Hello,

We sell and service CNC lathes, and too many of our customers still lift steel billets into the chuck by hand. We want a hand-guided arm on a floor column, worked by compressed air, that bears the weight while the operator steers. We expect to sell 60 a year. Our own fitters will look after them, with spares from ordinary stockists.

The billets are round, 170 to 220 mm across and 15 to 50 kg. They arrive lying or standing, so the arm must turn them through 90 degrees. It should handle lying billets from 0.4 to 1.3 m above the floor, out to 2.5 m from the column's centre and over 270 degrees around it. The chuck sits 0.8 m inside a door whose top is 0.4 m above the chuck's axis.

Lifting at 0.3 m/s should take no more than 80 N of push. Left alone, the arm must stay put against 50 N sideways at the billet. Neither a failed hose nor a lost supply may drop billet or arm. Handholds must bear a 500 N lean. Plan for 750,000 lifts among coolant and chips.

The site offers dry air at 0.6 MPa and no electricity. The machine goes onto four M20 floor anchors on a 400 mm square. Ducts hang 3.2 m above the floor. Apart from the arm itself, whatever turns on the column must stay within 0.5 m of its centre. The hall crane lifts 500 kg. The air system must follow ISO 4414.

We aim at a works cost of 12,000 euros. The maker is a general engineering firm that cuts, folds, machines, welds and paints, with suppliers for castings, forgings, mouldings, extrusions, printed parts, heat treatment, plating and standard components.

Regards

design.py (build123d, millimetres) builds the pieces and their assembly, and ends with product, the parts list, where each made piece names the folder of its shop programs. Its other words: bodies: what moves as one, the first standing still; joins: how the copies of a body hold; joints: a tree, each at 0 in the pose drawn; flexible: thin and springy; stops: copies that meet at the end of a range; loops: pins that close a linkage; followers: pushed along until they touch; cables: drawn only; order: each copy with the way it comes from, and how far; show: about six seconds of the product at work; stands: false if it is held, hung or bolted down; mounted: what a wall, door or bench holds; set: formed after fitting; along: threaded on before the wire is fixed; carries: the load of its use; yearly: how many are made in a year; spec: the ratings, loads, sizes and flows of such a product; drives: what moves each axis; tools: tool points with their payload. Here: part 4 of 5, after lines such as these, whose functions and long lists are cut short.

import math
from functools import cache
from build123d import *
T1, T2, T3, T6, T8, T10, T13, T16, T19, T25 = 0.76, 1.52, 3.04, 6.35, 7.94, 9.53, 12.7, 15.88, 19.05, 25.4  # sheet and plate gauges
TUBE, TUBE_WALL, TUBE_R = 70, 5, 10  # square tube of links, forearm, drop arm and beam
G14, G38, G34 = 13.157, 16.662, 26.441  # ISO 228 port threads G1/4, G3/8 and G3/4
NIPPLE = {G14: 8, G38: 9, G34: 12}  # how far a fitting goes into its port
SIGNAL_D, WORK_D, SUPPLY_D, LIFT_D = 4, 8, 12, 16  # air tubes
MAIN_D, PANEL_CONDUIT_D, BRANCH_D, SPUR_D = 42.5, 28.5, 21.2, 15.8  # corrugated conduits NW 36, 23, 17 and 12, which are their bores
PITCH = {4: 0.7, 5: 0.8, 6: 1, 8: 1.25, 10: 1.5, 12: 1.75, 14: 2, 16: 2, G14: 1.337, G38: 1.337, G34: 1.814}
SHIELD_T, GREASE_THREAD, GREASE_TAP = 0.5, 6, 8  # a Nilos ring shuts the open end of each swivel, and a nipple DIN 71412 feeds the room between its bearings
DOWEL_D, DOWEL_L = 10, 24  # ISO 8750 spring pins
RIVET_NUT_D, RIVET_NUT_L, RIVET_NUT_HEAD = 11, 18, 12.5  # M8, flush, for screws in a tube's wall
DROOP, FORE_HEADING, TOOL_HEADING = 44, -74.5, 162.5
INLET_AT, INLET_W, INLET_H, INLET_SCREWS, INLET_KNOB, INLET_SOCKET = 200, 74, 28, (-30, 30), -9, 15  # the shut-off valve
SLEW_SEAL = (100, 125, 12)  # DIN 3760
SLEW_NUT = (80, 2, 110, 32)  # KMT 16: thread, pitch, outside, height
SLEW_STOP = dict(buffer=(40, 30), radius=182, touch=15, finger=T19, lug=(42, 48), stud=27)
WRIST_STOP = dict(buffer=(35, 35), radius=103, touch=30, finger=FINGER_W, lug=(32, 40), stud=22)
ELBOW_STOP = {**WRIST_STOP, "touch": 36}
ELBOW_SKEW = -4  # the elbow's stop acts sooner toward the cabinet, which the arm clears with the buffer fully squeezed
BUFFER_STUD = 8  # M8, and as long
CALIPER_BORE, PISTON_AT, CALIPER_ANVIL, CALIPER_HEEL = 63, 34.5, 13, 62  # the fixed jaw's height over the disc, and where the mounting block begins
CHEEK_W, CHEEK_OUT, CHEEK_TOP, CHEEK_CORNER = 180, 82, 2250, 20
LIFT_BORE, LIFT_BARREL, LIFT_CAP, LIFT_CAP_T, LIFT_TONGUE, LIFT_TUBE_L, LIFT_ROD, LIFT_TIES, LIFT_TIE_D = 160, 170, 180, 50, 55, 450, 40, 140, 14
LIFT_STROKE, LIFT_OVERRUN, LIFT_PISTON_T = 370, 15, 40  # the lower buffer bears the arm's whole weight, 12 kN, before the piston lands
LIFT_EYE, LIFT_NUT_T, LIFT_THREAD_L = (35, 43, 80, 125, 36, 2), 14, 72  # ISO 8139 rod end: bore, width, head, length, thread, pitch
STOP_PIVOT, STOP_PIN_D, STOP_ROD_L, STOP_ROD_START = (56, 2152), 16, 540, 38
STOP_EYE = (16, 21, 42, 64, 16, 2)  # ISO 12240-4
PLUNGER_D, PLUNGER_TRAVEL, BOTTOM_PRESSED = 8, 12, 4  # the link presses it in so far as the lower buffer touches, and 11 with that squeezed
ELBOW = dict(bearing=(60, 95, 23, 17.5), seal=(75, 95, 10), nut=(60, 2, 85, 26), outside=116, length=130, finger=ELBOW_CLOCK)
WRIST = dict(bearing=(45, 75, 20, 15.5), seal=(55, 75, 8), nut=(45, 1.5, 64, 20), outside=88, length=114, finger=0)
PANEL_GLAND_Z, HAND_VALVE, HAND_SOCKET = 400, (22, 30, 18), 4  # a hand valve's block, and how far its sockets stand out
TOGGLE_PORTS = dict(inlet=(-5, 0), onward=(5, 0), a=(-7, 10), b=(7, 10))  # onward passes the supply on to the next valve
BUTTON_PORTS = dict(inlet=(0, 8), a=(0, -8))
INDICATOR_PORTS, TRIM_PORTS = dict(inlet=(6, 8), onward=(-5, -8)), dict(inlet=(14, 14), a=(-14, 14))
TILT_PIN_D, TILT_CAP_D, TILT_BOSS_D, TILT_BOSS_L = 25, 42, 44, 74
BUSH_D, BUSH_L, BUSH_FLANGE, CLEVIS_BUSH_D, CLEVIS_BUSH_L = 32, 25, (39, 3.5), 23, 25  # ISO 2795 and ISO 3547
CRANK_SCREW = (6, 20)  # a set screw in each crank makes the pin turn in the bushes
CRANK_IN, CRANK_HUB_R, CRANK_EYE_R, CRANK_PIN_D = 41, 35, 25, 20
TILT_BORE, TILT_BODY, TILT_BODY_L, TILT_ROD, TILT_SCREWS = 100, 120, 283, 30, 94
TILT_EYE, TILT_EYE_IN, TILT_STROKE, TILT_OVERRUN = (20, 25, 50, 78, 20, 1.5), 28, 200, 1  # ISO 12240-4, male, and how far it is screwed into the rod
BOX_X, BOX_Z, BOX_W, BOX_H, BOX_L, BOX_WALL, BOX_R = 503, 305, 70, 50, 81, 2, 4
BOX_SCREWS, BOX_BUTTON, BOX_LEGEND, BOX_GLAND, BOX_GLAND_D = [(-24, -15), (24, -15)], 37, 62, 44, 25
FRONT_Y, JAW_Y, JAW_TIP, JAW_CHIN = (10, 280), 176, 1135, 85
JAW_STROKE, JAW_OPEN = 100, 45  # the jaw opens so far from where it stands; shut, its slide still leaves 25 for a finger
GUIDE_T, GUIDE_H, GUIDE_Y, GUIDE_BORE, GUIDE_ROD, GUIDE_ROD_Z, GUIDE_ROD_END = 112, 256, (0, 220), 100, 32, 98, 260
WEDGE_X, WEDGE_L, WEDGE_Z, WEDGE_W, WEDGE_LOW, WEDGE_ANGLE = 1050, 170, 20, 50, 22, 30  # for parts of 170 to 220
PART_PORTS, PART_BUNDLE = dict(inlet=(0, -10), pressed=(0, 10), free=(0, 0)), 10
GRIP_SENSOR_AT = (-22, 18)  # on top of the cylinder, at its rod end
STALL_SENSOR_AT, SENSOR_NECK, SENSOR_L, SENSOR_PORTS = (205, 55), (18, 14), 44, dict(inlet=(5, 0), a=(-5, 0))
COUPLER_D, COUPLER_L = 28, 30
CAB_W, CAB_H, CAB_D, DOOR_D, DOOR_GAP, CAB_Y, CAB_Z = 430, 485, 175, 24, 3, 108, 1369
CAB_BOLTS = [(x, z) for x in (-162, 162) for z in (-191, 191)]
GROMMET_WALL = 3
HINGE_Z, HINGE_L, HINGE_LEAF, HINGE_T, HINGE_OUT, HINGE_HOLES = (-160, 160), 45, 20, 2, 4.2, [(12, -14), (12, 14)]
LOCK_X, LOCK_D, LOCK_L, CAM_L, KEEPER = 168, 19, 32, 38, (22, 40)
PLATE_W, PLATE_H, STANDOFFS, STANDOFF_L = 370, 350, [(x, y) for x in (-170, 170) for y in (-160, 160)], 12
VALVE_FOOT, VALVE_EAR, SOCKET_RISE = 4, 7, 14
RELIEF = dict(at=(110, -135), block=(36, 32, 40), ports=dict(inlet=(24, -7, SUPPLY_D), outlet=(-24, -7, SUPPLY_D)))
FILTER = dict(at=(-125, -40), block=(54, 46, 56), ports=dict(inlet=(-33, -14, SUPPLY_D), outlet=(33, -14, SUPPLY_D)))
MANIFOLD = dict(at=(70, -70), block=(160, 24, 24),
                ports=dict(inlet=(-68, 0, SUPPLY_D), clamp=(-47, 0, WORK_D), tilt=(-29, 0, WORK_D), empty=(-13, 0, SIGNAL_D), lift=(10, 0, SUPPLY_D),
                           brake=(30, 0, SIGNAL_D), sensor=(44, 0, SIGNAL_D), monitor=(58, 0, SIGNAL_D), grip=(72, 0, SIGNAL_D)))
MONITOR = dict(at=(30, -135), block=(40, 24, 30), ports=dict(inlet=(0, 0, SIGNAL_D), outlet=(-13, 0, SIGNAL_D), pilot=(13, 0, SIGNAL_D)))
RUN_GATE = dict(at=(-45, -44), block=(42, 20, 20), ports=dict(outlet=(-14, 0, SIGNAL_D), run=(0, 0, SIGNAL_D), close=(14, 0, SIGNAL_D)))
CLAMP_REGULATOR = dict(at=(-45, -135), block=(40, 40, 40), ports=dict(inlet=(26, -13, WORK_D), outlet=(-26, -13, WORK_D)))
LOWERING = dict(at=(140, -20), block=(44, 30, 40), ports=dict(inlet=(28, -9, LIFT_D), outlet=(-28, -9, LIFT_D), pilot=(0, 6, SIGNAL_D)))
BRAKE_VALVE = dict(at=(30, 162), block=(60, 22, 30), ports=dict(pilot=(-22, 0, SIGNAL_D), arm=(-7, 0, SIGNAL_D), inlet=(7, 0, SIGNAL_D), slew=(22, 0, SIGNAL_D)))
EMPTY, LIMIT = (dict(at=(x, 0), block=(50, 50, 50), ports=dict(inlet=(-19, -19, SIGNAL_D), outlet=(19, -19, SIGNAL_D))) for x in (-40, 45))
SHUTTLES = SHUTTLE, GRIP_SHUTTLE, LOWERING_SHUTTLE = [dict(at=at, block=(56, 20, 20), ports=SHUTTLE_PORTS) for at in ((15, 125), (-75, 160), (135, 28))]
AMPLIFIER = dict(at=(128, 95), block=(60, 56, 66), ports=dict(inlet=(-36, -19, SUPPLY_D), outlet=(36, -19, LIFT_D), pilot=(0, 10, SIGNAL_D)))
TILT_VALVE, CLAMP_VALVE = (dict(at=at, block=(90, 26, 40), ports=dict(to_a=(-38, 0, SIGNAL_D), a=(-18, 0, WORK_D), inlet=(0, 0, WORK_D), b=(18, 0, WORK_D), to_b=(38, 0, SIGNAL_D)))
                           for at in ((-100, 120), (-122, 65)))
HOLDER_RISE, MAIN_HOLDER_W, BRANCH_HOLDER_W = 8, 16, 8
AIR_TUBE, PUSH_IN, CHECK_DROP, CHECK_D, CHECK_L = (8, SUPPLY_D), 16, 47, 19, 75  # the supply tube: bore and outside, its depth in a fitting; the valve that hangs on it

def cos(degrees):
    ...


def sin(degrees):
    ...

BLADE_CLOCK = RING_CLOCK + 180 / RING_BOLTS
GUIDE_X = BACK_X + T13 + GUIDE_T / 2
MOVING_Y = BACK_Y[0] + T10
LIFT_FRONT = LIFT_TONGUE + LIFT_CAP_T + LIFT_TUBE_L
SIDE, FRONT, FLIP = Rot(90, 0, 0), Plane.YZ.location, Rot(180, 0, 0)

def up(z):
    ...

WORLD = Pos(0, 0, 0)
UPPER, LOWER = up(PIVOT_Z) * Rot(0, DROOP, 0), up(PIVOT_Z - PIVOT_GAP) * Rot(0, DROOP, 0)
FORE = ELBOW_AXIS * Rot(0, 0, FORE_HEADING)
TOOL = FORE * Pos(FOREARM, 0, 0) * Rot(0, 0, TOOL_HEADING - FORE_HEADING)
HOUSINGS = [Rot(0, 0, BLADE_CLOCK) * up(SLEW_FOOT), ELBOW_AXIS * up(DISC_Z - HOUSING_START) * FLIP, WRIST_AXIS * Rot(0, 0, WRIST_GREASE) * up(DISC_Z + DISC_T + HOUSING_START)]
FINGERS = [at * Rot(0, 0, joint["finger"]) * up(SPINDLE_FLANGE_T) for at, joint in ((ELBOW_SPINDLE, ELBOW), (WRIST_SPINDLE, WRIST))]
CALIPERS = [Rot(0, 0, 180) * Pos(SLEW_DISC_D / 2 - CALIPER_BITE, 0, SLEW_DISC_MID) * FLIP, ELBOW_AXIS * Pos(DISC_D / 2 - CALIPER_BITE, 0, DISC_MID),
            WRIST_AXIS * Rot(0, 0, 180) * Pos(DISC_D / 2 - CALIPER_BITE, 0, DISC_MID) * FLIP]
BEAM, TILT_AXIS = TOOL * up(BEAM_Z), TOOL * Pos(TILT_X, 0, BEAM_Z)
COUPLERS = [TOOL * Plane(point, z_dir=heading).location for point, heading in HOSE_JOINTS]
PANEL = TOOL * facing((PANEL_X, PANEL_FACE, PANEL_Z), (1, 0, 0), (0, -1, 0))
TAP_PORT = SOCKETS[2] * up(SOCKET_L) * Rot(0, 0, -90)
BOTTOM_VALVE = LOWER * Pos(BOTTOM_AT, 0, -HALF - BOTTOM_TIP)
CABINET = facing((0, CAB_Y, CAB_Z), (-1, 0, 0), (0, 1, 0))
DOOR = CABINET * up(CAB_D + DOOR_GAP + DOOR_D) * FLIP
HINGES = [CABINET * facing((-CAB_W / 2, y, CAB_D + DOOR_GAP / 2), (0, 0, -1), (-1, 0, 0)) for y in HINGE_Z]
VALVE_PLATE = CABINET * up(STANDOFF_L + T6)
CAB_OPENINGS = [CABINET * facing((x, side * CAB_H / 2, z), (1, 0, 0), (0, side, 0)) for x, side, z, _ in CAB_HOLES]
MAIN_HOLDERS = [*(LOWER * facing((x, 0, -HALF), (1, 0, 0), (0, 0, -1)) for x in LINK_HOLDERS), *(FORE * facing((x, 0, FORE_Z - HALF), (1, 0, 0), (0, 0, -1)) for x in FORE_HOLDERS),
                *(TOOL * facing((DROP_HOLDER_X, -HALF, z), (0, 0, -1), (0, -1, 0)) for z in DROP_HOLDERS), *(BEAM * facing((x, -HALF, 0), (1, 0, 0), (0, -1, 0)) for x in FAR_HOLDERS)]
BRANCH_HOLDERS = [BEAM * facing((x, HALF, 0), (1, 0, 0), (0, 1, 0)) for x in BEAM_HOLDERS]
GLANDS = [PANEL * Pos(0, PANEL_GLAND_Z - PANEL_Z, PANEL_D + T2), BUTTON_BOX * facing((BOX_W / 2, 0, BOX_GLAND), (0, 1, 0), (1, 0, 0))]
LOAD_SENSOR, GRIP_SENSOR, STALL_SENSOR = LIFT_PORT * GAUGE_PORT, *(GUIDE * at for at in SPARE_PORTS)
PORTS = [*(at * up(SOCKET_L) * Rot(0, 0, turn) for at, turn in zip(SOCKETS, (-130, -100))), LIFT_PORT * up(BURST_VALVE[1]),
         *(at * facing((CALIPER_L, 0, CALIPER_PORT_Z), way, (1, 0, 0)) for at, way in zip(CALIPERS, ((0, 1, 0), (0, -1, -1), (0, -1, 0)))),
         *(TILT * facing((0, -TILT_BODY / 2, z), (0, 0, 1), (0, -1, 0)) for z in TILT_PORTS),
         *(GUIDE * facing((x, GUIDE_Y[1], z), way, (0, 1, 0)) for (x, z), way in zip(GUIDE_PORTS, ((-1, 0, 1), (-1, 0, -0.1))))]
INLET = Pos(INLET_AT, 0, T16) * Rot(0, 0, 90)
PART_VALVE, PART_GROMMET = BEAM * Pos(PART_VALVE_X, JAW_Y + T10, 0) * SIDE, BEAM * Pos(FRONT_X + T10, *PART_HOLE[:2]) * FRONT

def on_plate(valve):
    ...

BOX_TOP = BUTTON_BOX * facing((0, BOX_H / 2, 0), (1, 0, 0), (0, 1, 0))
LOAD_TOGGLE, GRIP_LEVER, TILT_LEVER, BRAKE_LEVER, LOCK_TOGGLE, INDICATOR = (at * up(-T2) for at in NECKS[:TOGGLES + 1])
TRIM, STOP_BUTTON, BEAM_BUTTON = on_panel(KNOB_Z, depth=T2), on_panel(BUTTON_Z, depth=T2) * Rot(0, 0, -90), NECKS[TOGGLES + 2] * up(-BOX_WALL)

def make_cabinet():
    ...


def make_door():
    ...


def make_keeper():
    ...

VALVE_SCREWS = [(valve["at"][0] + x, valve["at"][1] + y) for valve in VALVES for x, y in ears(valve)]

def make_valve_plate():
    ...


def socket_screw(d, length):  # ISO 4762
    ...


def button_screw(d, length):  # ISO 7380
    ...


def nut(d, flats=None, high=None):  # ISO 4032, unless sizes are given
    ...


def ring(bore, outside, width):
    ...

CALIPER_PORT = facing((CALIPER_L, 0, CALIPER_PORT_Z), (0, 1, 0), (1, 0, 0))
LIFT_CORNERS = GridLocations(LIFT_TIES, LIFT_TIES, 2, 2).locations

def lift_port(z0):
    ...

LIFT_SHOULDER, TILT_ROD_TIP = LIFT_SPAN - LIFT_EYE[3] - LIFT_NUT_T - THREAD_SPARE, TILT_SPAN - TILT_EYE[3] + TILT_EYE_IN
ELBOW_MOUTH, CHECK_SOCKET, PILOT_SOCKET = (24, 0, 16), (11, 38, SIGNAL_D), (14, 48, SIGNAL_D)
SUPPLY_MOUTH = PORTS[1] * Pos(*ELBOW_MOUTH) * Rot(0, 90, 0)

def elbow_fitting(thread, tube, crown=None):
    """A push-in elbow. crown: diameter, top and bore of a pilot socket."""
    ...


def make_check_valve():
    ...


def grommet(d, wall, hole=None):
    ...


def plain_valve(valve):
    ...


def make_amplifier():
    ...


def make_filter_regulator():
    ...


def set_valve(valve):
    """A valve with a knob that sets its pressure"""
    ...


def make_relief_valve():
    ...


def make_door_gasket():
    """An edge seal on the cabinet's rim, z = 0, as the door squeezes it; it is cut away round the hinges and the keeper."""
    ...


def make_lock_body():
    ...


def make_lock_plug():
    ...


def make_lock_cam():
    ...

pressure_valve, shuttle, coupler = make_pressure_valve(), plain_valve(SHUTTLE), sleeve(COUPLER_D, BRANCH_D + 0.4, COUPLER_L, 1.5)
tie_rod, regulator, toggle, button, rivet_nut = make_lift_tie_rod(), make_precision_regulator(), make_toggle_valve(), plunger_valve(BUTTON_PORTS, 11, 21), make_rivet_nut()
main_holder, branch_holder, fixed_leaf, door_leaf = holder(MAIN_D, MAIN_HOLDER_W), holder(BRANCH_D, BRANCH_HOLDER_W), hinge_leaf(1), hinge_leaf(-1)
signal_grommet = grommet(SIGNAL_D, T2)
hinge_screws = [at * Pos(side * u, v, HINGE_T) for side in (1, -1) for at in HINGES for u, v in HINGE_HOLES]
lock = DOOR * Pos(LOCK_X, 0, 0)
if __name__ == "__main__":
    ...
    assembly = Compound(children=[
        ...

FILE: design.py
        PORTS[0] * elbow_fitting(G38, SUPPLY_D),  # Outlet elbow-1
        PORTS[1] * elbow_fitting(G38, SUPPLY_D),  # Inlet elbow-1
        SUPPLY_MOUTH * up(-PUSH_IN) * ring(*AIR_TUBE, CHECK_DROP + 2 * PUSH_IN),  # Supply tube-1
        SUPPLY_MOUTH * up(CHECK_DROP) * make_check_valve(),  # Check valve-1
        CABINET * make_cabinet(),  # Cabinet-1
        CABINET * Pos(CAB_W / 2 - T2, 0, CAB_D + DOOR_GAP + DOOR_D - LOCK_L) * make_keeper(),  # Keeper-1
        *[CABINET * Pos(x, y, -T8) * FLIP * socket_screw(8, 20) for x, y in CAB_BOLTS],  # Cabinet bolt
        *[CABINET * Pos(x, y, T2) * nut(8) for x, y in CAB_BOLTS],  # Cabinet nut
        *[CABINET * Pos(x, y, 0) * ring(6, 8.7, STANDOFF_L) for x, y in STANDOFFS],  # Standoff
        CABINET * up(STANDOFF_L) * make_valve_plate(),  # Valve plate-1
        *[VALVE_PLATE * Pos(x, y, 0) * button_screw(6, 16) for x, y in STANDOFFS],  # Plate screw
        on_plate(RELIEF) * make_relief_valve(),  # Relief valve-1
        on_plate(FILTER) * make_filter_regulator(),  # Filter regulator-1
        on_plate(MANIFOLD) * plain_valve(MANIFOLD),  # Manifold-1
        on_plate(MONITOR) * set_valve(MONITOR),  # Supply monitor-1
        *[on_plate(valve) * regulator for valve in (EMPTY, LIMIT)],  # Balance regulator
        *[on_plate(valve) * shuttle for valve in SHUTTLES],  # Shuttle valve
        on_plate(RUN_GATE) * plain_valve(RUN_GATE),  # Run gate-1
        on_plate(AMPLIFIER) * make_amplifier(),  # Amplifier-1
        on_plate(LOWERING) * plain_valve(LOWERING),  # Lowering valve-1
        on_plate(BRAKE_VALVE) * plain_valve(BRAKE_VALVE),  # Brake valve-1
        on_plate(TILT_VALVE) * plain_valve(TILT_VALVE),  # Tilt valve-1
        on_plate(CLAMP_REGULATOR) * set_valve(CLAMP_REGULATOR),  # Clamp regulator-1
        on_plate(CLAMP_VALVE) * plain_valve(CLAMP_VALVE),  # Clamp valve-1
        *[VALVE_PLATE * Pos(x, y, VALVE_FOOT) * socket_screw(4, 10) for x, y in VALVE_SCREWS],  # Valve screw
        CABINET * up(CAB_D) * make_door_gasket(),  # Door gasket-1
        DOOR * make_door(),  # Door-1
        *[at * fixed_leaf for at in HINGES],  # Fixed leaf
        *[at * door_leaf for at in HINGES],  # Door leaf
        *[at * button_screw(4, 8) for at in hinge_screws],  # Hinge screw
        *[at * up(-HINGE_T - T2) * FLIP * nut(4) for at in hinge_screws],  # Hinge nut
        lock * make_lock_body(),  # Lock body-1
        lock * make_lock_plug(),  # Lock plug-1
        lock * up(LOCK_L + 0.1) * make_lock_cam(),  # Lock cam-1
        lock * up(LOCK_L + 3.1) * button_screw(6, 8),  # Lock screw-1
        lock * up(T2) * nut(LOCK_D, 22, 4),  # Lock nut-1
        CAB_OPENINGS[0] * grommet(MAIN_D, T2),  # Main grommet-1
        CAB_OPENINGS[1] * grommet(LIFT_D, T2),  # Lift grommet-1
        CAB_OPENINGS[2] * grommet(SUPPLY_D, T2),  # Tube grommet-1
        *[at * signal_grommet for at in CAB_OPENINGS[3:]],  # Signal grommet
        GLANDS[0] * grommet(PANEL_CONDUIT_D, T2),  # Panel grommet-1
        GLANDS[1] * grommet(BRANCH_D, BOX_WALL, BOX_GLAND_D),  # Box grommet-1
        *[at * main_holder for at in MAIN_HOLDERS],  # Main holder
        *[at * branch_holder for at in BRANCH_HOLDERS],  # Branch holder
        *[at * up(4) * button_screw(5, 10) for at in MAIN_HOLDERS + BRANCH_HOLDERS],  # Holder screw
    ])


# ---- The product
def copies(name, *numbers):
    return [f"{name}-{k}" for k in numbers or (1,)]


def every(name, last, first=1):
    return copies(name, *range(first, last + 1))


def each(count, *names):
    return [copy for name in names for copy in every(name, count)]


def one(*names):
    return [f"{name}-1" for name in names]


def spot(frame, x=0, y=0, z=0):
    return [round(v, 2) for v in (frame * Pos(x, y, z)).position]


def way(frame, x=0, y=0, z=0):
    return [round(v, 5) for v in (frame * Pos(x, y, z)).position - frame.position]


def put(names, travel=None, frame=WORLD, **direction):
    return {"put": names, **({"from": way(frame, **direction), "travel": travel} if travel else {})}


def one_by_one(name, frame, places, lift, first=1):
    """Screws or nuts on a circle that is roofed over: each comes in from the side, then along its axis."""
    return [{"put": copies(name, k), "path": [way(frame, z=lift), way(frame * at, x=120)]} for k, at in enumerate(places, first)]


def group(name, *steps):
    return {"group": name, "steps": list(steps)}


def joined(how, names, *others):
    return [[name, other, how] for name in names for other in others]


def paired(how, names, others):
    return [[name, other, how] for name, other in zip(names, others)]


def made(finish, material, *names):
    return {name: {"folder": name.lower().replace(" ", "_"), "material": material, "finish": finish} for name in names}


def bought(sold_as, finish, material, grams, *threads):
    return {"bought": sold_as, "finish": finish, "material": material, "grams": grams, **({"threads": list(threads)} if threads else {})}


def standard(finish, **names):
    return {name.replace("_", " "): {"bought": size, "finish": finish} for name, size in names.items()}


def male(d, z0, z1, pitch=None):
    return {"male": True, "d": d, "pitch": pitch or PITCH[d], "from": [0, 0, z0], "to": [0, 0, z1]}


def female(d, depth, frame=WORLD, pitch=None):
    """A thread that goes in along -z of the frame."""
    return {"male": False, "d": d, "pitch": pitch or PITCH[d], "from": spot(frame), "to": spot(frame, z=-depth)}


def nut_thread(d, pitch, high):
    return female(d, high, up(high), pitch)


def port_threads(thread, *places):
    return [female(thread, NIPPLE[thread] + 2, at) for at in places]


def nipple(thread):
    return male(thread, 0, -NIPPLE[thread])


def eye_thread(eye):
    return female(eye[4], eye[3] - eye[2] / 2 - 3, up(-eye[3]) * FLIP, eye[5])


def locknut_of(sizes, grams):
    return bought(f"locknut KMT {sizes[0] // 5} with locking pins, M{sizes[0]} x {sizes[1]}", BLACK, "steel", grams, nut_thread(sizes[0], sizes[1], sizes[3]))


def taper_bearing(joint, number, grams):
    return {f"{joint} {part}": bought(f"tapered roller bearing {number}", "steel", "bearing steel 100Cr6", round(grams * share)) for part, share in (("cone", 0.76), ("cup", 0.24))}


def capped(number, pin_name, cap_name, screw_name, length, frame=WORLD):
    """A pin goes in from the near side; then its two caps and their screws."""
    near, far = number
    return [put(pin_name, length + 10, frame, y=-1), put(copies(cap_name, near), 15, frame, y=-1), put(copies(cap_name, far), 15, frame, y=1),
            put(copies(screw_name[0], near + screw_name[1]), 35, frame, y=-1), put(copies(screw_name[0], far + screw_name[1]), 35, frame, y=1)]


def bearings_in(k):
    near, far = 2 * k - 1, 2 * k
    return [put(copies("Pivot inner ring", near) + copies("Pivot outer ring", near), 45, y=-1), put(copies("Inner spacer", k), 110, y=1),
            put(copies("Pivot inner ring", far) + copies("Pivot outer ring", far), 45, y=1)]


def pivot_of(k):
    pairs = [copy for name in ("Pivot inner ring", "Pivot cap", "Pivot screw") for copy in copies(name, 2 * k - 1, 2 * k)]
    return pairs + [f"{name}-{k}" for name in ("Inner spacer", "Outer spacer", "Pivot bush", "Pivot pin")]


def pinned(k):
    return [put(copies("Outer spacer", k), 30, y=-1), *capped((2 * k - 1, 2 * k), copies("Pivot pin", k), "Pivot cap", ("Pivot screw", 0), 2 * CHEEK_OUT)]


def brake_of(k):
    return copies("Caliper", k) + copies("Caliper lining", k) + every("Caliper screw", 4 * k, 4 * k - 3) + copies("Brake elbow", k)


def brake_on(k):
    at = CALIPERS[k - 1]
    return [put([f"{name}-{k}" for name in ("Caliper", "Caliper lining", "Caliper pad")], 120, at, x=1), put(every("Caliper screw", 4 * k, 4 * k - 3), 105, at, z=1),
            put(copies("Brake elbow", k), 20, at, x=1)]


def finger_of(k):
    return copies("Stop finger", k) + copies("Finger screw", 2 * k - 1, 2 * k) + copies("Dowel", 2 * k + 5, 2 * k + 6)


def fingered(k, spindle_name):
    pieces, at = finger_of(k), FINGERS[k - 1]
    return group(f"spindle {k}", put(one(spindle_name)), *(put(names, 30, at, z=1) for names in (pieces[:1], pieces[1:3], pieces[3:])))


def buffers_on(name, first, seats):
    return [put(copies(name, k), BUFFER_STUD + 4, at, z=1) for k, at in enumerate(seats, first)]


def swivel_bearings(joint, frame):
    """At the bench: the cups are pressed in, then the first cone is laid in under the seal."""
    k = SWIVELS.index(joint)
    return [put(copies(f"{joint} cup", 2), 55, frame, z=1), put(one(f"{joint} cup"), 50, frame, z=-1), put(one(f"{joint} cone"), 50, frame, z=-1),
            put(one(f"{joint} seal"), 20, frame, z=-1), put(copies("Grease nipple", k + 1), 15, HOUSINGS[k], x=1)]


def spindle_locked(joint, frame, *cover_name):
    """Turned over, with the spindle in: the second cone slides on, and the locknut sets the preload."""
    return [put([name], 90, frame, z=1) for name in (f"{joint} cone-2", *one(f"{joint} shield", *cover_name, f"{joint} locknut"))]


def holders_of(last, first):
    return every("Main holder", last, first) + every("Holder screw", last, first)


def hinge(name, on, moves, frame, axis, limits=None, **more):
    return {"name": name, "type": "hinge", "on": on, "moves": moves, "at": spot(frame), "axis": way(frame, *axis), **({"range": limits} if limits else {}), **more}


def slide(name, on, moves, frame, axis, limits):
    return {**hinge(name, on, moves, frame, axis, limits), "type": "slide"}


def lever(pivot, foot, pin_at):
    """The arm of a cylinder about its joint, as drawn, in metres."""
    (px, pz), (fx, fz), (ex, ez) = pivot, foot, pin_at
    return abs((ex - px) * (fz - pz) - (ez - pz) * (fx - px)) / math.dist(foot, pin_at) / 1000


YELLOW, BLACK, ZINC = "#f2c811 paint", "blackened steel", "zinc steel"
LIFT_CYLINDER = f"low-friction tie-rod air cylinder {LIFT_BORE} x {LIFT_STROKE}, cushioned, with a maintenance-free spherical rear eye MP6"
TILT_CYLINDER = f"compact air cylinder {TILT_BORE} x {TILT_STROKE}, with bumpers"
CLAMP_CYLINDER = f"guided air cylinder {GUIDE_BORE} x {JAW_STROKE}"
CALIPER, BUTT_HINGE, CAM_LOCK = "floating disc brake caliper with a spring-return air cylinder of 63 bore", "butt hinge 45 x 40", "quarter-turn cam lock 19 x 32"
BOTTOM_STOP = f"plunger air valve 3/2, normally open, spring return, switching at 1.5 of {PLUNGER_TRAVEL} mm, M12 neck"
SUPPLY, LIFT_LIMIT, CLAMP_PRESSURE = 0.6, 0.45, 0.3  # MPa
PAYLOAD = 50
WRIST_MID = FORE_HEADING - TOOL_HEADING + 360
SLEW_RANGE, ELBOW_RANGE, WRIST_RANGE = ([mid + side * (180 - stop["touch"]) for side in (-1, 1)]
                                        for mid, stop in ((BLADE_CLOCK, SLEW_STOP), (ELBOW_SKEW - FORE_HEADING, ELBOW_STOP), (WRIST_MID, WRIST_STOP)))
LIFT_PULL, TILT_PULL, JAW_PULL, BRAKE_PUSH = (pressure * math.pi / 4 * (bore**2 - rod_d**2) for pressure, bore, rod_d in (
    (LIFT_LIMIT, LIFT_BORE, LIFT_ROD), (SUPPLY, TILT_BORE, TILT_ROD), (CLAMP_PRESSURE, GUIDE_BORE, 30), (SUPPLY, CALIPER_BORE, 0)))
GRIP_POINT = spot(BEAM, WEDGE_X, (JAW_Y + MOVING_Y) / 2)
SWIVELS, BRAKES = ("Slew", "Elbow", "Wrist"), ("slew brake", "elbow brake", "wrist brake")
CABINET_VALVES = [*one("Relief valve", "Filter regulator", "Manifold", "Supply monitor", "Amplifier", "Lowering valve", "Brake valve", "Tilt valve", "Clamp regulator", "Clamp valve"),
                  *one("Run gate"), *every("Balance regulator", 2), *every("Shuttle valve", len(SHUTTLES))]
KNOB_VALVES, LEVER_VALVES = one("Trim regulator", "Indicator", "Stop button"), every("Toggle valve", 2) + every("Lever valve", 3)


# ---- Hoses: the free stretches, as they hang
HEAD_LOOP = [(159, 253, 1740), (185, 277, 1785), (357, 302, 1849), (462, 105, 1734), (450, 76, 1685)]
LINK_RUN = [(560, 60, 11), (643, 58, -39)]
ELBOW_BEND = [(761, -11, 1070), (833, -23, 1039), (943, -37, 1055), (1032, -59, 1145)]
ELBOW_LOOP = [(1072, -102, 1242), (1135, -227, 1328), (1131, -291, 1344), (1119, -347, 1354)]
WRIST_LOOP = [(1113, -671, 1348), (1003, -721, 1302), (898, -616, 1202), (924, -522, 1152), (1070, -463, 1088)]
DROP_RUN, FOOT_BEND, MAIN_END = [(83, -218, 1000), (44, -162, 966)], [(7, -87, 403), (75, -102, 331), (190, -82, 294)], 60
ELBOW_BRANCH = [(950, -21, 1068), (1062, -90, 1153), (1128, -108, 1195), (1166, -91, 1285)]
WRIST_BRANCH = [(645, -44, 1376), (660, -60, 1352), (668, -56, 1327)]
PANEL_BRANCH = [(-51, -96, 895), (-72, -77, 809), (-43, -110, 679), (-23, -159, 497), (-57, -125, 427)]
BEAM_BRANCH = [(20, -125, 360), (58, -117, 253), (80, -33, 209), (102, 27, 234), (144, 55, 278)]
CLAMP_HOSES = [([(642, -113, 350)], [(789, -102, 494), (816, -61, 526), (830, 20, 555)], [(792, 185, 510)]),  # by the beam, before the coupler, after it
               ([(618, -102, 342)], [(705, -136, 471), (763, -76, 500), (772, 5, 497)], [(716, 155, 437), (735, 205, 397)])]
TILT_HOSES = [[(562, -98, 292), (555, -126, 360), (470, -108, 438), (386, -83, 419)], [(591, -62, 301), (634, -74, 355), (608, -76, 393)]]
SUPPLY_DROP = [(-36, -325, 960), (-20, -325, 755), (24, -320, 606), (90, -310, 487)]
SUPPLY_FOOT = [(185, -262, 385), (262, -160, 320), (285, -60, 270), (235, 5, 190)]  # it has the slack to wrap the column either way
# The reservoir's line turns with the head, and its last bend passes over the slew's stop finger
TANK_LINE = [(-56, -316, 1351), (-110, -290, 1283), (-145, -245, 1211), (-148, -162, 1170), (-128, -69, 1182), (-117, 27, 1185), (-84, 82, 1135), (-77, 130, 1096), (-116, 201, 1077)]
LIFT_LINE, LOCK_LINE = [(-158, 289, 1751), (-183, 241, 1822), (-220, 181, 1810)], [(-150, 225, 1680), (-200, 240, 1705)]
SENSOR_LINES = [[(-115, 190, 1740), (-170, 140, 1825), (-225, 113, 1810)], [(-85, 190, 1745), (-160, 135, 1845), (-235, 112, 1825)]]
SLEW_BRAKE_LINE = [(-200, 165, 1030), (-254, 99, 973)]
BOTTOM_LINES = [[(-30, 10, 1738), (-85, 28, 1727), (-106, 85, 1716), (-72, 158, 1678)], [(-35, -8, 1736), (-98, 15, 1735), (-116, 92, 1730), (-52, 163, 1686)]]
MONITOR_LINE = [(-92, -102, 1214), (-108, -40, 1207), (-106, 28, 1206), (-104, 84, 1151), (-101, 135, 1088)]
FEED_LINE, FREE_LINE, PART_JOIN = [(985, 243, 395), (1000, 252, 315)], [(982, 236, 398), (1001, 238, 330)], (804, 229, 464)
PRESSED_LINE, STALL_LINE = [(1008, 226, 320), (1014, 221, 344)], [(1004, 203, 378), (984, 221, 414)]
SPUR_END = (GUIDE_X + GRIP_SENSOR_AT[0], GRIP_SENSOR_AT[1], 516)  # over the grip sensor
CLAMP_PILOTS, TILT_PILOTS = [[(804, 262, 438), (815, 285, 402)], [(790, 275, 420), (830, 290, 419)]], [[(505, -135, 420)], [(560, -140, 372), (380, -135, 390)]]
BLUE_TUBE, BLACK_TUBE, CONDUIT = "#1546b4 plastic", "black plastic", "black rubber"


def hanging(body, frame, points):
    return [(body, (frame * Pos(*point)).position, None) for point in points]


def led(body, frame, point, heading):
    return [(body, (frame * Pos(*point)).position, Vector(way(frame, *heading)).normalized())]


def clipped(body, holders, d=MAIN_D, on=0):
    return [station for at in holders for station in led(body, at, (on, 0, HOLDER_RISE + d / 2), (1, 0, 0))]


def mouth(body, port, heading=-1):
    return led(body, PORTS[port - 1], ELBOW_MOUTH, (heading, 0, 0))


def through(body, grommet_at, heading):
    """Out of a box (1) or into it (-1)."""
    return [station for z in (-GROMMET_WALL, 10)[::heading] for station in led(body, grommet_at, (0, 0, z), (0, 0, heading))]


def hose(d, finish, *stretches):
    """Where no heading is given, the hose follows the arc through the stations on either side."""
    stations, points = [station for stretch in stretches for station in stretch], []
    for k, (body, at, heading) in enumerate(stations):
        if heading is None:
            back, on = at - stations[k - 1][1], stations[k + 1][1] - at
            heading = (back.normalized() * on.length + on.normalized() * back.length).normalized()
        points.append([body, [round(v, 2) for v in at], [round(v, 3) for v in heading]])
    return {"d": d, "finish": finish, "through": points}


def socket(valve, name):
    """The mouth of a socket in the cabinet; like all mouths, its z points along the tube."""
    return on_plate(valve) * Pos(*valve["ports"][name][:2], valve["block"][2] + SOCKET_RISE)


def hand_socket(valve_at, name, sockets=TOGGLE_PORTS):
    return valve_at * Pos(*sockets[name], -HAND_VALVE[2] - HAND_SOCKET) * FLIP


def way_out(grommet_at, radius=0, angle=0):
    """A tube's place in a grommet, on the inside of the box."""
    return grommet_at * Pos(radius * cos(angle), radius * sin(angle), -GROMMET_WALL) * FLIP


def laid(body, box, start, end, level=None, *via):
    """A tube in a box. From a socket it rises to level and turns over; from a side wall it comes straight in; without a level it goes straight across.
    Each pair of via points is a straight run."""
    if level is None:
        return led(body, start, (0, 0, 0), (0, 0, 1)) + led(body, end, (0, 0, 0), (0, 0, -1))
    mouths = [box.inverse() * at for at in (start, end)]
    upright = [abs(way(at, z=1)[2]) > 0.5 for at in mouths]
    first, last = ((at * up(0 if rises else WALL_LEAD)).position for at, rises in zip(mouths, upright))
    marks, halves = [Vector(x, y, level) for x, y, *_ in (first, *via, last)], []
    for at, rises, mark, onward, sense in zip(mouths, upright, (marks[0], marks[-1]), (marks[1], marks[-2]), (1, -1)):
        stations, across, rise = led(body, box * at, (0, 0, 0), (0, 0, sense)), onward - mark, abs(level - at.position.Z)
        if rises:
            bend = min(rise, across.length / 2 if all(upright) and not via else across.length)
            out, on = Vector(way(at, z=1)), across.normalized()
            stations += led(body, box, mark - out * bend, out * sense) * (rise - bend > 4)
            stations += led(body, box, mark + (on - out) * bend * (1 - cos(45)), (on + out) * sense) + led(body, box, mark + on * bend, on * sense)
        halves.append(stations[::sense])
    shared = (halves[0][-1][1] - halves[1][0][1]).length < 4
    runs = [station for a, b in zip(marks[1:-1:2], marks[2:-1:2]) for mark in (a, b) for station in led(body, box, mark, b - a)]
    return halves[0] + runs + halves[1][shared:]


def in_cabinet(*route):
    return laid("head", CABINET, *route)


def in_panel(start, end, level=None, lane=None):
    """Long tubes keep to a lane beside the valves."""
    top, low = ((PANEL.inverse() * at).position.Y for at in (start, end))
    return hose(SIGNAL_D, BLUE_TUBE, laid("drop arm", PANEL, start, end, level, *([(lane, top - LANE_LEAD), (lane, low + LANE_LEAD)] if lane else [])))


def main_way(k, d=SIGNAL_D):
    return way_out(CAB_OPENINGS[0], 14, 360 * k / MAIN_SIGNALS) if d == SIGNAL_D else way_out(CAB_OPENINGS[0], 6, 45 + 90 * k)


def panel_way(k):
    return way_out(GLANDS[0], 9, 360 * k / PANEL_SIGNALS)


def into(body, socket_at):
    return led(body, socket_at, (0, 0, 0), (0, 0, -1))


def sensor_socket(sensor_at, name):
    return sensor_at * Pos(*SENSOR_PORTS[name], SENSOR_L + HAND_SOCKET)


def backward(stations):
    return [(body, at, None if heading is None else -heading) for body, at, heading in stations[::-1]]


def part_hole(k):
    """From the jaws' side through the front plate, to where the tube joins the clamp's upper hose."""
    y, z = BUNDLE_R * cos(120 * k), BUNDLE_R * sin(120 * k)
    return (through("clamp", PART_GROMMET * Pos(y, z, 0), -1)[:1] + led("clamp", PART_GROMMET, (y, z, -T10 - 6), (0, 0, -1))
            + led("clamp", TOOL * Pos(0, y, z), PART_JOIN, (-1, 0, 0.3)))


def part_socket(name):
    return into("clamp", hand_socket(PART_VALVE, name, PART_PORTS))


WALL_LEAD, LANE_LEAD, MAIN_SIGNALS, PANEL_SIGNALS, BUNDLE_R = 12, 40, 13, 11, 2.5
OUT_OF_MAIN = [led("drop arm", MAIN_HOLDERS[-1], (MAIN_END, y, HOLDER_RISE + MAIN_D / 2 + z), (1, 0, 0)) for y, z in ((5, 8), (5, -8), (-12, 6), (-12, -6))]
TANK_TUBE = hose(SUPPLY_D, BLUE_TUBE, mouth("head", 1, 1), hanging("head", WORLD, TANK_LINE), through("head", CAB_OPENINGS[2], -1)[:1],
                 in_cabinet(way_out(CAB_OPENINGS[2]), socket(RELIEF, "inlet"), 115))
# The only supply is air, 0.6 MPa and 140 l/min on average; there are no electric parts.
#   Feed: shut-off valve on the base, check valve, reservoir, relief valve with gauge, filter-regulator, manifold. Locked off, the shut-off valve empties the reservoir
#     through the check valve's bleed in two minutes. The cylinders hold until their bleed buttons are pressed, which lets the arm down onto its buffer.
#   Run: manifold, supply monitor, stop button, lock toggle, brake lever, tilt lever, and back to the run gate. The monitor reads the reservoir itself, through a tube of its own.
#     The stop button, or a reservoir under 0.45 MPa, vents this line: the blocking valve shuts while the lift still has its full balance, the brakes go on, the tilt stops,
#     and the run gate cuts every signal that closes the jaw. The stop valve trips on the loss of its air too, so nothing starts again until it is pulled out by hand.
#   Lift: manifold, amplifier, lowering valve, blocking valve, burst valve, rod side of the cylinder. The burst valve shuts at 34 degrees a second, if the tube fails.
#     From the amplifier on the tube is polyurethane 16 x 11, since the hand works against its resistance. The amplifier's throttle silencer keeps a quick exhaust from tripping the burst valve.
#   Balance: the amplifier copies the higher of 0.31 MPa from the empty regulator and 0.40 MPa from the trim regulator on the panel; the limit regulator holds it under 0.45 MPa.
#   Gripped: manifold, part valve, stall sensor, grip sensor, indicator, load toggle. The toggle has air only with a part in the vee, the opening side of the cylinder exhausted,
#     which happens only once the jaw stands on the part, and the closing side over 0.25 MPa. At loaded it feeds the trim regulator, which also keeps the clamp valve at close.
#   Lowering: the valve's spring throttles the lift's exhaust. It opens only for the trim signal, or for the part valve's other outlet, which has air while the vee is empty.
#     With the toggle at empty, or any signal tube failed, a part in the jaws sinks at 0.1 m/s, and the cylinder keeps its 0.40 MPa until the part stands.
#     If the part is lost, the flap comes free and the balance falls back to empty at once.
#   Jaw: manifold, bottom valve, the beam's button and the grip lever in series, so both hands either way, and only while they are held. The lower link shuts the bottom valve
#     20 mm over the tool's lowest place, before the buffer can take a part's weight.
#   Close: the grip lever's one side, grip shuttle, run gate; the clamp regulator gives the jaw 0.3 MPa.
#   Open: its other side, through the load sensor, which reads the lift cylinder itself: no air passes while the cylinder bears a part of 15 to 50 kg, locked or not.
#     For a lighter part the two hands and the load toggle are the guard. Open doesn't depend on the run line, so the jaw can be freed with the stop button in.
#   Tilt lever: either pilot of the tilt valve, for as long as it is held. Each port of tilt and clamp has a check, piloted by the other port's tube: a failed tube drops nothing.
#   Lock toggle: the pilot of the blocking valve. Brake lever: while it is held, the pilot of the brake valve, which feeds the three calipers when that is vented; its check keeps their air in.
# The main conduit holds four 8 mm tubes, for tilt and clamp, and thirteen signals, which fill 36 % of its bore; the panel's holds eleven signals, 33 %, and the beam's two.
# The clamp's upper hose holds its 8 mm tube and three signals, 39 %; its spur holds the grip sensor's two.
# Tubes aren't drawn inside a conduit, nor are the tees where a conduit or a tube branches, nor the plugs in unused sockets
CABLES = [
    hose(SUPPLY_D, BLUE_TUBE, led("head", SUPPLY_MOUTH, (0, 0, CHECK_DROP + CHECK_L), (0, 0, 1)), hanging("head", WORLD, SUPPLY_DROP),
         hanging("column", WORLD, SUPPLY_FOOT), into("column", INLET * Pos(INLET_SOCKET, 0, INLET_H + SOCKET_RISE))),
    TANK_TUBE, {"d": SUPPLY_D + 6, "finish": CONDUIT, "through": TANK_TUBE["through"][1:len(TANK_LINE)]},
    hose(LIFT_D, BLACK_TUBE, in_cabinet(socket(LOWERING, "outlet"), way_out(CAB_OPENINGS[1]), 135), through("head", CAB_OPENINGS[1], 1)[1:],
         hanging("head", WORLD, LIFT_LINE), mouth("lift cylinder", 3)),
    hose(SIGNAL_D, BLUE_TUBE, in_cabinet(main_way(5), way_out(CAB_OPENINGS[3]), 65, (-110, 190), (60, 190)), through("head", CAB_OPENINGS[3], 1)[1:],
         hanging("head", WORLD, LOCK_LINE), into("lift cylinder", PORTS[2] * up(PILOT_SOCKET[1]))),
    *(hose(SIGNAL_D, BLUE_TUBE, in_cabinet(start, way_out(opening), *route), through("head", opening, 1)[1:], hanging("head", WORLD, points),
           into("lift cylinder", sensor_socket(LOAD_SENSOR, name)))
      for name, opening, points, (start, *route) in zip(("inlet", "a"), CAB_OPENINGS[4:6], SENSOR_LINES,
                                                        ((main_way(9), 135, (-120, 210), (90, 210)), (socket(CLAMP_VALVE, "to_a"), 110)))),
    hose(SIGNAL_D, BLACK_TUBE, in_cabinet(socket(BRAKE_VALVE, "slew"), way_out(CAB_OPENINGS[8]), 80, (120, 165), (160, 165), (198, 120), (198, -140)),
         through("head", CAB_OPENINGS[8], 1)[1:], hanging("head", WORLD, SLEW_BRAKE_LINE), mouth("head", 4)),
    *(hose(SIGNAL_D, BLUE_TUBE, backward(into("head", hand_socket(BOTTOM_VALVE, name, BUTTON_PORTS))), hanging("head", WORLD, points), through("head", opening, -1)[:1],
           in_cabinet(way_out(opening), *route))
      for name, opening, points, route in zip(BUTTON_PORTS, CAB_OPENINGS[6:8], BOTTOM_LINES,
                                              ((socket(MANIFOLD, "grip"), 75, (70, 170), (70, 0)), (main_way(12), 115, (-20, 205), (-110, 205))))),
    hose(SIGNAL_D, BLACK_TUBE, led("head", TAP_PORT, ELBOW_MOUTH, (1, 0, 0)), hanging("head", WORLD, MONITOR_LINE), through("head", CAB_OPENINGS[9], -1)[:1],
         in_cabinet(way_out(CAB_OPENINGS[9]), socket(MONITOR, "pilot"), 90)),

    *(hose(valve["ports"][name][2], BLUE_TUBE, in_cabinet(socket(valve, name), end, level)) for valve, name, end, level in (
        (RELIEF, "outlet", socket(FILTER, "inlet"), 150),
        (FILTER, "outlet", socket(MANIFOLD, "inlet"), 125),
        (MANIFOLD, "monitor", socket(MONITOR, "inlet"), 85),
        (MONITOR, "outlet", main_way(7), 155),
        (MANIFOLD, "lift", socket(AMPLIFIER, "inlet"), 150),
        (AMPLIFIER, "outlet", socket(LOWERING, "inlet"), 151),
        (LOWERING, "pilot", socket(LOWERING_SHUTTLE, "outlet"), 115),
        (LOWERING_SHUTTLE, "other", main_way(4), 85),
        (LOWERING_SHUTTLE, "loaded", socket(SHUTTLE, "onward"), 65),
        (MANIFOLD, "empty", socket(EMPTY, "inlet"), 105),
        (EMPTY, "outlet", socket(SHUTTLE, "other"), 160),
        (SHUTTLE, "outlet", socket(LIMIT, "inlet"), 130),
        (LIMIT, "outlet", socket(AMPLIFIER, "pilot"), 115),
        (MANIFOLD, "sensor", main_way(8), 105),
        (MANIFOLD, "brake", socket(BRAKE_VALVE, "inlet"), 100),
        (BRAKE_VALVE, "pilot", main_way(11), 80),
        (BRAKE_VALVE, "arm", main_way(10), 110),
        (MANIFOLD, "tilt", socket(TILT_VALVE, "inlet"), 105),
        (TILT_VALVE, "to_a", main_way(6), 90),
        (TILT_VALVE, "to_b", main_way(2), 85),
        (TILT_VALVE, "a", main_way(1, WORK_D), 105),
        (TILT_VALVE, "b", main_way(0, WORK_D), 110),
        (MANIFOLD, "clamp", socket(CLAMP_REGULATOR, "inlet"), 110),
        (CLAMP_REGULATOR, "outlet", socket(CLAMP_VALVE, "inlet"), 135),
        (GRIP_SHUTTLE, "loaded", main_way(3), 75),
        (GRIP_SHUTTLE, "onward", socket(SHUTTLE, "loaded"), 75),
        (GRIP_SHUTTLE, "other", main_way(1), 65),
        (GRIP_SHUTTLE, "outlet", socket(RUN_GATE, "close"), 125),
        (RUN_GATE, "run", main_way(0), 145),
        (RUN_GATE, "outlet", socket(CLAMP_VALVE, "to_b"), 115),
        (CLAMP_VALVE, "a", main_way(2, WORK_D), 105),
        (CLAMP_VALVE, "b", main_way(3, WORK_D), 135))),

    in_panel(hand_socket(STOP_BUTTON, "inlet", BUTTON_PORTS), panel_way(8)),
    in_panel(hand_socket(LOCK_TOGGLE, "inlet"), hand_socket(STOP_BUTTON, "a", BUTTON_PORTS), 38),
    in_panel(hand_socket(BRAKE_LEVER, "inlet"), hand_socket(LOCK_TOGGLE, "onward"), 39),
    in_panel(hand_socket(TILT_LEVER, "inlet"), hand_socket(BRAKE_LEVER, "onward"), 36),
    in_panel(hand_socket(TILT_LEVER, "onward"), panel_way(6), 40, 20),
    in_panel(hand_socket(GRIP_LEVER, "inlet"), panel_way(3), 43),
    in_panel(hand_socket(LOCK_TOGGLE, "a"), panel_way(9), 36),
    in_panel(hand_socket(BRAKE_LEVER, "a"), panel_way(10), 36),
    in_panel(hand_socket(TILT_LEVER, "a"), panel_way(4), 40),
    in_panel(hand_socket(TILT_LEVER, "b"), panel_way(2), 43),
    in_panel(hand_socket(GRIP_LEVER, "a"), panel_way(5), 36, -14),
    in_panel(hand_socket(GRIP_LEVER, "b"), panel_way(1), 36, 20),
    in_panel(hand_socket(INDICATOR, "inlet", INDICATOR_PORTS), panel_way(0), 38, 26),
    in_panel(hand_socket(INDICATOR, "onward", INDICATOR_PORTS), hand_socket(LOAD_TOGGLE, "inlet"), 39),
    in_panel(hand_socket(TRIM, "inlet", TRIM_PORTS), hand_socket(LOAD_TOGGLE, "a"), 42),
    in_panel(hand_socket(TRIM, "a", TRIM_PORTS), panel_way(7), 38, -26),
    *(hose(SIGNAL_D, BLUE_TUBE, laid("drop arm", BOX_TOP * FLIP, hand_socket(BEAM_BUTTON, name, BUTTON_PORTS), way_out(GLANDS[1], 7.5, angle) * up(-GROMMET_WALL), 38))
      for name, angle in (("inlet", 200), ("a", 160))),
    hose(SIGNAL_D, BLACK_TUBE, backward(part_hole(0)), hanging("clamp", TOOL, FEED_LINE), part_socket("inlet")),
    hose(SIGNAL_D, BLACK_TUBE, backward(part_hole(2)), hanging("clamp", TOOL, FREE_LINE), part_socket("free")),
    hose(SIGNAL_D, BLACK_TUBE, backward(part_socket("pressed")), hanging("clamp", TOOL, PRESSED_LINE), into("clamp", sensor_socket(STALL_SENSOR, "inlet"))),
    hose(SIGNAL_D, BLACK_TUBE, backward(into("clamp", sensor_socket(STALL_SENSOR, "a"))), hanging("clamp", TOOL, STALL_LINE), part_hole(1)),
    *(hose(SIGNAL_D, BLACK_TUBE, led("clamp", TOOL * Pos(x / 2, 0, 0), SPUR_END, (0, 0, -1)), into("clamp", sensor_socket(GRIP_SENSOR, name))) for name, (x, _) in SENSOR_PORTS.items()),

    hose(MAIN_D, CONDUIT, through("head", CAB_OPENINGS[0], 1), hanging("head", WORLD, HEAD_LOOP), hanging("lower link", LOWER, LINK_RUN), clipped("lower link", MAIN_HOLDERS[:2]),
         hanging("elbow bracket", WORLD, ELBOW_BEND), hanging("forearm", WORLD, ELBOW_LOOP), clipped("forearm", MAIN_HOLDERS[2:4]), hanging("forearm", WORLD, WRIST_LOOP),
         hanging("drop arm", TOOL, DROP_RUN), clipped("drop arm", MAIN_HOLDERS[4:6]), hanging("drop arm", TOOL, FOOT_BEND), clipped("drop arm", MAIN_HOLDERS[6:]),
         clipped("drop arm", MAIN_HOLDERS[-1:], on=MAIN_END)),
    hose(BRANCH_D, CONDUIT, led("elbow bracket", WORLD, ELBOW_BEND[1], (1, 0, 0)), hanging("elbow bracket", WORLD, ELBOW_BRANCH), mouth("elbow bracket", 5)),
    hose(SIGNAL_D, BLACK_TUBE, clipped("forearm", MAIN_HOLDERS[3:4], on=25), hanging("forearm", FORE, WRIST_BRANCH), mouth("forearm", 6)),
    hose(PANEL_CONDUIT_D, CONDUIT, led("drop arm", TOOL, DROP_RUN[1], (-1, 0.9, -0.7)), hanging("drop arm", TOOL, PANEL_BRANCH), through("drop arm", GLANDS[0], -1)),
    hose(BRANCH_D, CONDUIT, clipped("drop arm", MAIN_HOLDERS[5:6], on=20), hanging("drop arm", TOOL, BEAM_BRANCH), clipped("drop arm", BRANCH_HOLDERS, BRANCH_D),
         through("drop arm", GLANDS[1], -1)),
    *(hose(BRANCH_D, CONDUIT, start, hanging("drop arm", TOOL, beside), hanging("clamp", TOOL, before),
           *(led("clamp", coupler_at, (0, 0, end * COUPLER_L / 2), (0, 0, 1)) for end in (-1, 1)), hanging("clamp", TOOL, after), mouth("clamp", k))
      for k, start, coupler_at, (beside, before, after) in zip((9, 10), OUT_OF_MAIN, COUPLERS, CLAMP_HOSES)),
    hose(SPUR_D, CONDUIT, led("clamp", COUPLERS[0], (0, 0, -COUPLER_L / 2), (0.25, -0.5, -1)), led("clamp", TOOL, SPUR_END, (0, 0, -1))),
    *(hose(WORK_D, BLACK_TUBE, start, hanging("drop arm", TOOL, points), mouth("tilt cylinder", k)) for k, start, points in zip((7, 8), OUT_OF_MAIN[2:], TILT_HOSES)),
    *(hose(SIGNAL_D, BLACK_TUBE, led(body, PORTS[k], (ELBOW_MOUTH[0] + 8, 0, ELBOW_MOUTH[2]), (1, 0, 1)), hanging(body, TOOL, points), into(body, PORTS[other] * up(CHECK_SOCKET[1])))
      for body, k, other, points in (("tilt cylinder", 6, 7, TILT_PILOTS[0]), ("tilt cylinder", 7, 6, TILT_PILOTS[1]), ("clamp", 8, 9, CLAMP_PILOTS[0]), ("clamp", 9, 8, CLAMP_PILOTS[1]))),
]

product = {
    "name": "Column-mounted pneumatic balancing manipulator",
    "yearly": 60,
    "pieces": {
        **made(YELLOW, "mild steel S235", "Base plate", "Base gusset", "Column pipe", "Column flange", "Disc ring", "Slew brake seat", "Head tube", "Head flange", "Head roof",
               "Tank lug", "Cabinet saddle", "Cabinet strap", "Elbow deck", "Elbow floor", "Root cap", "Wrist brake seat", "Tube cap", "Tool flange", "Foot gusset", "Handle",
               "Handle foot", "Panel stub", "Cylinder post", "Post gusset", "Clevis tongue", "Rail", "Rail foot", "Button box", "Box end", "Tilt flange", "Stiffener", "Tank shell",
               "Tank socket", "Tank ear", "Keeper", "Elbow brake seat", "Slew lug", "Elbow lug", "Wrist lug", "Valve bridge"),
        **made(YELLOW, "structural steel S355", "Slew housing", "Shelf", "Shelf rib", "Cheek", "Link tube", "Link boss", "Tail plate", "Elbow plate", "Elbow housing", "Swivel flange",
               "Stop lug", "Lug gusset", "Forearm root", "Forearm tube", "Wrist housing", "Drop tube", "Beam tube", "Tilt boss", "Crank", "Back plate", "Front plate",
               "Fixed jaw", "Moving jaw", "Root strap", "Stop spacer", "Finger foot", "Slew finger"),
        **made(YELLOW, "steel DC01", "Panel box", "Panel lid", "Tank top", "Tank bottom", "Cabinet", "Door"),
        **made(ZINC, "steel C45", "Slew disc", "Swivel disc", "Hub plate", "Stop finger", "Pivot cap", "Small cap", "Tilt cap"),
        "Clevis cap": made("black zinc steel", "steel C45", "Small cap")["Small cap"],  # the small cap, its zinc passivated black
        **made(ZINC, "mild steel S235", "Inner spacer", "Tail spacer", "Crank spacer"),
        # 42CrMo4 is bought quenched and tempered.
        **made("steel", "alloy steel 42CrMo4", "Slew spindle", "Elbow spindle", "Wrist spindle", "Pivot pin", "Cylinder pin", "Shelf pin", "Stop pin", "Clevis pin", "Tilt pin", "Crank pin"),
        **made(BLACK, "steel C45", "Elbow cover", "Wrist cover", "Outer spacer", "Pivot bush"),
        "Part flap": {**made("stainless steel", "stainless spring steel 301", "Part flap")["Part flap"], "flexible": True},
        **made("aluminium", "aluminium 6061-T6", "Jaw wedge", "Valve plate"),
        **made(BLACK, "alloy steel 42CrMo4", "Jaw pad"),  # its teeth are hardened after milling
        **made("black plastic", "TPU", "Stop buffer", "Top buffer"),  # polyurethane of 95 Shore A
        **made("black plastic", "acrylic", "Legend plate"),
        # Screws and nuts are class 10.9 from M8 up, and all go in with thread locker
        **standard(BLACK, Column_bolt="ISO4762 M16x55", Column_nut="ISO4032 M16", Disc_screw="ISO4762 M8x30", Disc_nut="ISO4032 M8", Spindle_screw="ISO4762 M12x30",
                   Finger_bolt="ISO4762 M8x45", Hub_bolt="ISO4762 M12x45", Hub_nut="ISO4032 M12", Head_bolt="ISO4762 M12x45", Head_nut="ISO4032 M12",
                   Caliper_screw="ISO4762 M8x55", Pivot_screw="ISO10642 M10x25", Cap_screw="ISO10642 M6x16", Stop_rod=f"ROD M16x{STOP_ROD_L}", Stop_nut="ISO4032 M16",
                   Swivel_screw="ISO4762 M12x35", Tool_bolt="ISO4762 M12x45", Tool_nut="ISO4032 M12", Foot_screw="ISO4762 M8x25", Panel_screw="ISO7380 M4x8",
                   Box_screw="ISO4762 M5x90", Clevis_screw="ISO4762 M12x30", Tilt_screw="ISO10642 M8x20", Clamp_screw="ISO4762 M12x25", Guide_screw="ISO4762 M12x30",
                   Jaw_screw="ISO4762 M12x30", Wedge_screw="ISO4762 M8x25", Pad_screw="ISO10642 M5x16", Tank_bolt="ISO4762 M8x20", Tank_nut="ISO4032 M8", Cabinet_bolt="ISO4762 M8x20",
                   Cabinet_nut="ISO4032 M8", Inlet_screw="ISO4762 M6x40", Crank_screw="ISO4026 M{}x{}".format(*CRANK_SCREW)),
        **standard(ZINC, Levelling_screw="ISO4017 M16x40", Levelling_nut="ISO4032 M16", Finger_screw="ISO10642 M8x20", Flap_screw="ISO7380 M4x8", Tilt_rod_nut="ISO4035 M20x1.5",
                   Valve_nut="ISO4035 M12x0.75", Standoff=f"STANDOFF M6x{STANDOFF_L}", Plate_screw="ISO7380 M6x16", Valve_screw="ISO4762 M4x10", Hinge_screw="ISO7380 M4x8",
                   Hinge_nut="ISO4032 M4", Holder_screw="ISO7380 M5x10", Lock_screw="ISO7380 M6x8"),
        "Dowel": bought(f"coiled spring pin ISO 8750 {DOWEL_D} x {DOWEL_L}", BLACK, "spring steel", 8),  # 10.5 across when free
        "Stop washer": bought("heavy washer DIN 7349 M16", ZINC, "steel", 48),
        **{name: bought("polyurethane buffer {} x {} with an M8 stud, {} J in half its length".format(*stop["buffer"], joules), "black plastic", "TPU", grams,
                        male(BUFFER_STUD, 0, -BUFFER_STUD)) for name, stop, joules, grams in (("Slew buffer", SLEW_STOP, 70, 55), ("Swivel buffer", WRIST_STOP, 60, 50))},
        "Rivet nut": {**bought("rivet nut M8, knurled, small head, for a wall of 3.5 to 6", ZINC, "steel", 6, female(8, RIVET_NUT_L - TUBE_WALL - 2, up(-TUBE_WALL - 2))), "set": True},
        **taper_bearing("Slew", "32016 X", 1280), **taper_bearing("Elbow", "32012 X", 590), **taper_bearing("Wrist", "32009 X", 340),
        # The seals are plain rings, without their sprung lips
        **{f"{joint} seal": bought("radial shaft seal {} x {} x {}".format(*sizes), "black rubber", "rubber NBR", grams)
           for joint, sizes, grams in (("Slew", SLEW_SEAL, 75), ("Elbow", ELBOW["seal"], 38), ("Wrist", WRIST["seal"], 25))},
        **{f"{joint} shield": bought(f"Nilos ring {number} XAV", ZINC, "steel", grams) for joint, number, grams in (("Slew", 32016, 35), ("Elbow", 32012, 20), ("Wrist", 32009, 13))},
        "Grease nipple": bought("grease nipple DIN 71412 A M6", ZINC, "steel", 3, male(GREASE_THREAD, 0, -5.5)),
        "Tilt bush": bought(f"oil-filled flanged bush ISO 2795 {TILT_PIN_D} x {BUSH_D} x {BUSH_L}", "bronze", "sintered bronze", 62),
        "Clevis bush": bought(f"PTFE-lined wrapped bush ISO 3547 {CRANK_PIN_D} x {CLEVIS_BUSH_D} x {CLEVIS_BUSH_L}", ZINC, "steel", 19),
        "Slew locknut": locknut_of(SLEW_NUT, 1050), "Elbow locknut": locknut_of(ELBOW["nut"], 540), "Wrist locknut": locknut_of(WRIST["nut"], 250),
        **{f"Pivot {part} ring": bought("sealed double-row roller bearing NNF 5007", "steel", "bearing steel 100Cr6", grams) for part, grams in (("inner", 290), ("outer", 170))},
        "Caliper": bought(CALIPER, "aluminium", "aluminium", 950, *port_threads(G14, CALIPER_PORT)),
        "Caliper pad": bought(CALIPER, "dark grey", "aluminium", 220),
        "Caliper lining": bought(CALIPER, "dark grey", "bakelite", 10),
        "Lift rear cap": bought(LIFT_CYLINDER, "black paint", "aluminium", 4300, *port_threads(G34, lift_port(LIFT_TONGUE)),
                                *(female(LIFT_TIE_D, LIFT_CAP_T, at * up(LIFT_TONGUE + LIFT_CAP_T)) for at in LIFT_CORNERS)),
        "Lift front cap": bought(LIFT_CYLINDER, "black paint", "aluminium", 3400, *port_threads(G34, lift_port(LIFT_FRONT))),
        "Lift barrel": bought(LIFT_CYLINDER, "aluminium", "aluminium", 3150),
        "Lift tie rod": bought(LIFT_CYLINDER, ZINC, "steel", 710, male(LIFT_TIE_D, LIFT_TONGUE, LIFT_TONGUE + LIFT_CAP_T + 10)),
        "Lift piston": bought(LIFT_CYLINDER, "chrome", "steel", 6800, male(LIFT_EYE[4], LIFT_SHOULDER, LIFT_SHOULDER + LIFT_THREAD_L, LIFT_EYE[5])),
        "Lift rod nut": bought("piston rod nut M36 x 2", BLACK, "steel", 170, nut_thread(*LIFT_EYE[4:], LIFT_NUT_T)),
        "Lift rod end": bought("maintenance-free rod end 35, female M36 x 2", ZINC, "steel", 1650, eye_thread(LIFT_EYE)),
        "Stop rod end": bought("maintenance-free rod end 16, female M16", "chrome", "steel", 220, eye_thread(STOP_EYE)),
        "Tilt rod end": bought("maintenance-free rod end 20, male M20 x 1.5", "chrome", "steel", 350, male(TILT_EYE[4], -TILT_EYE[3], -TILT_EYE[2] / 2 - 6, TILT_EYE[5])),
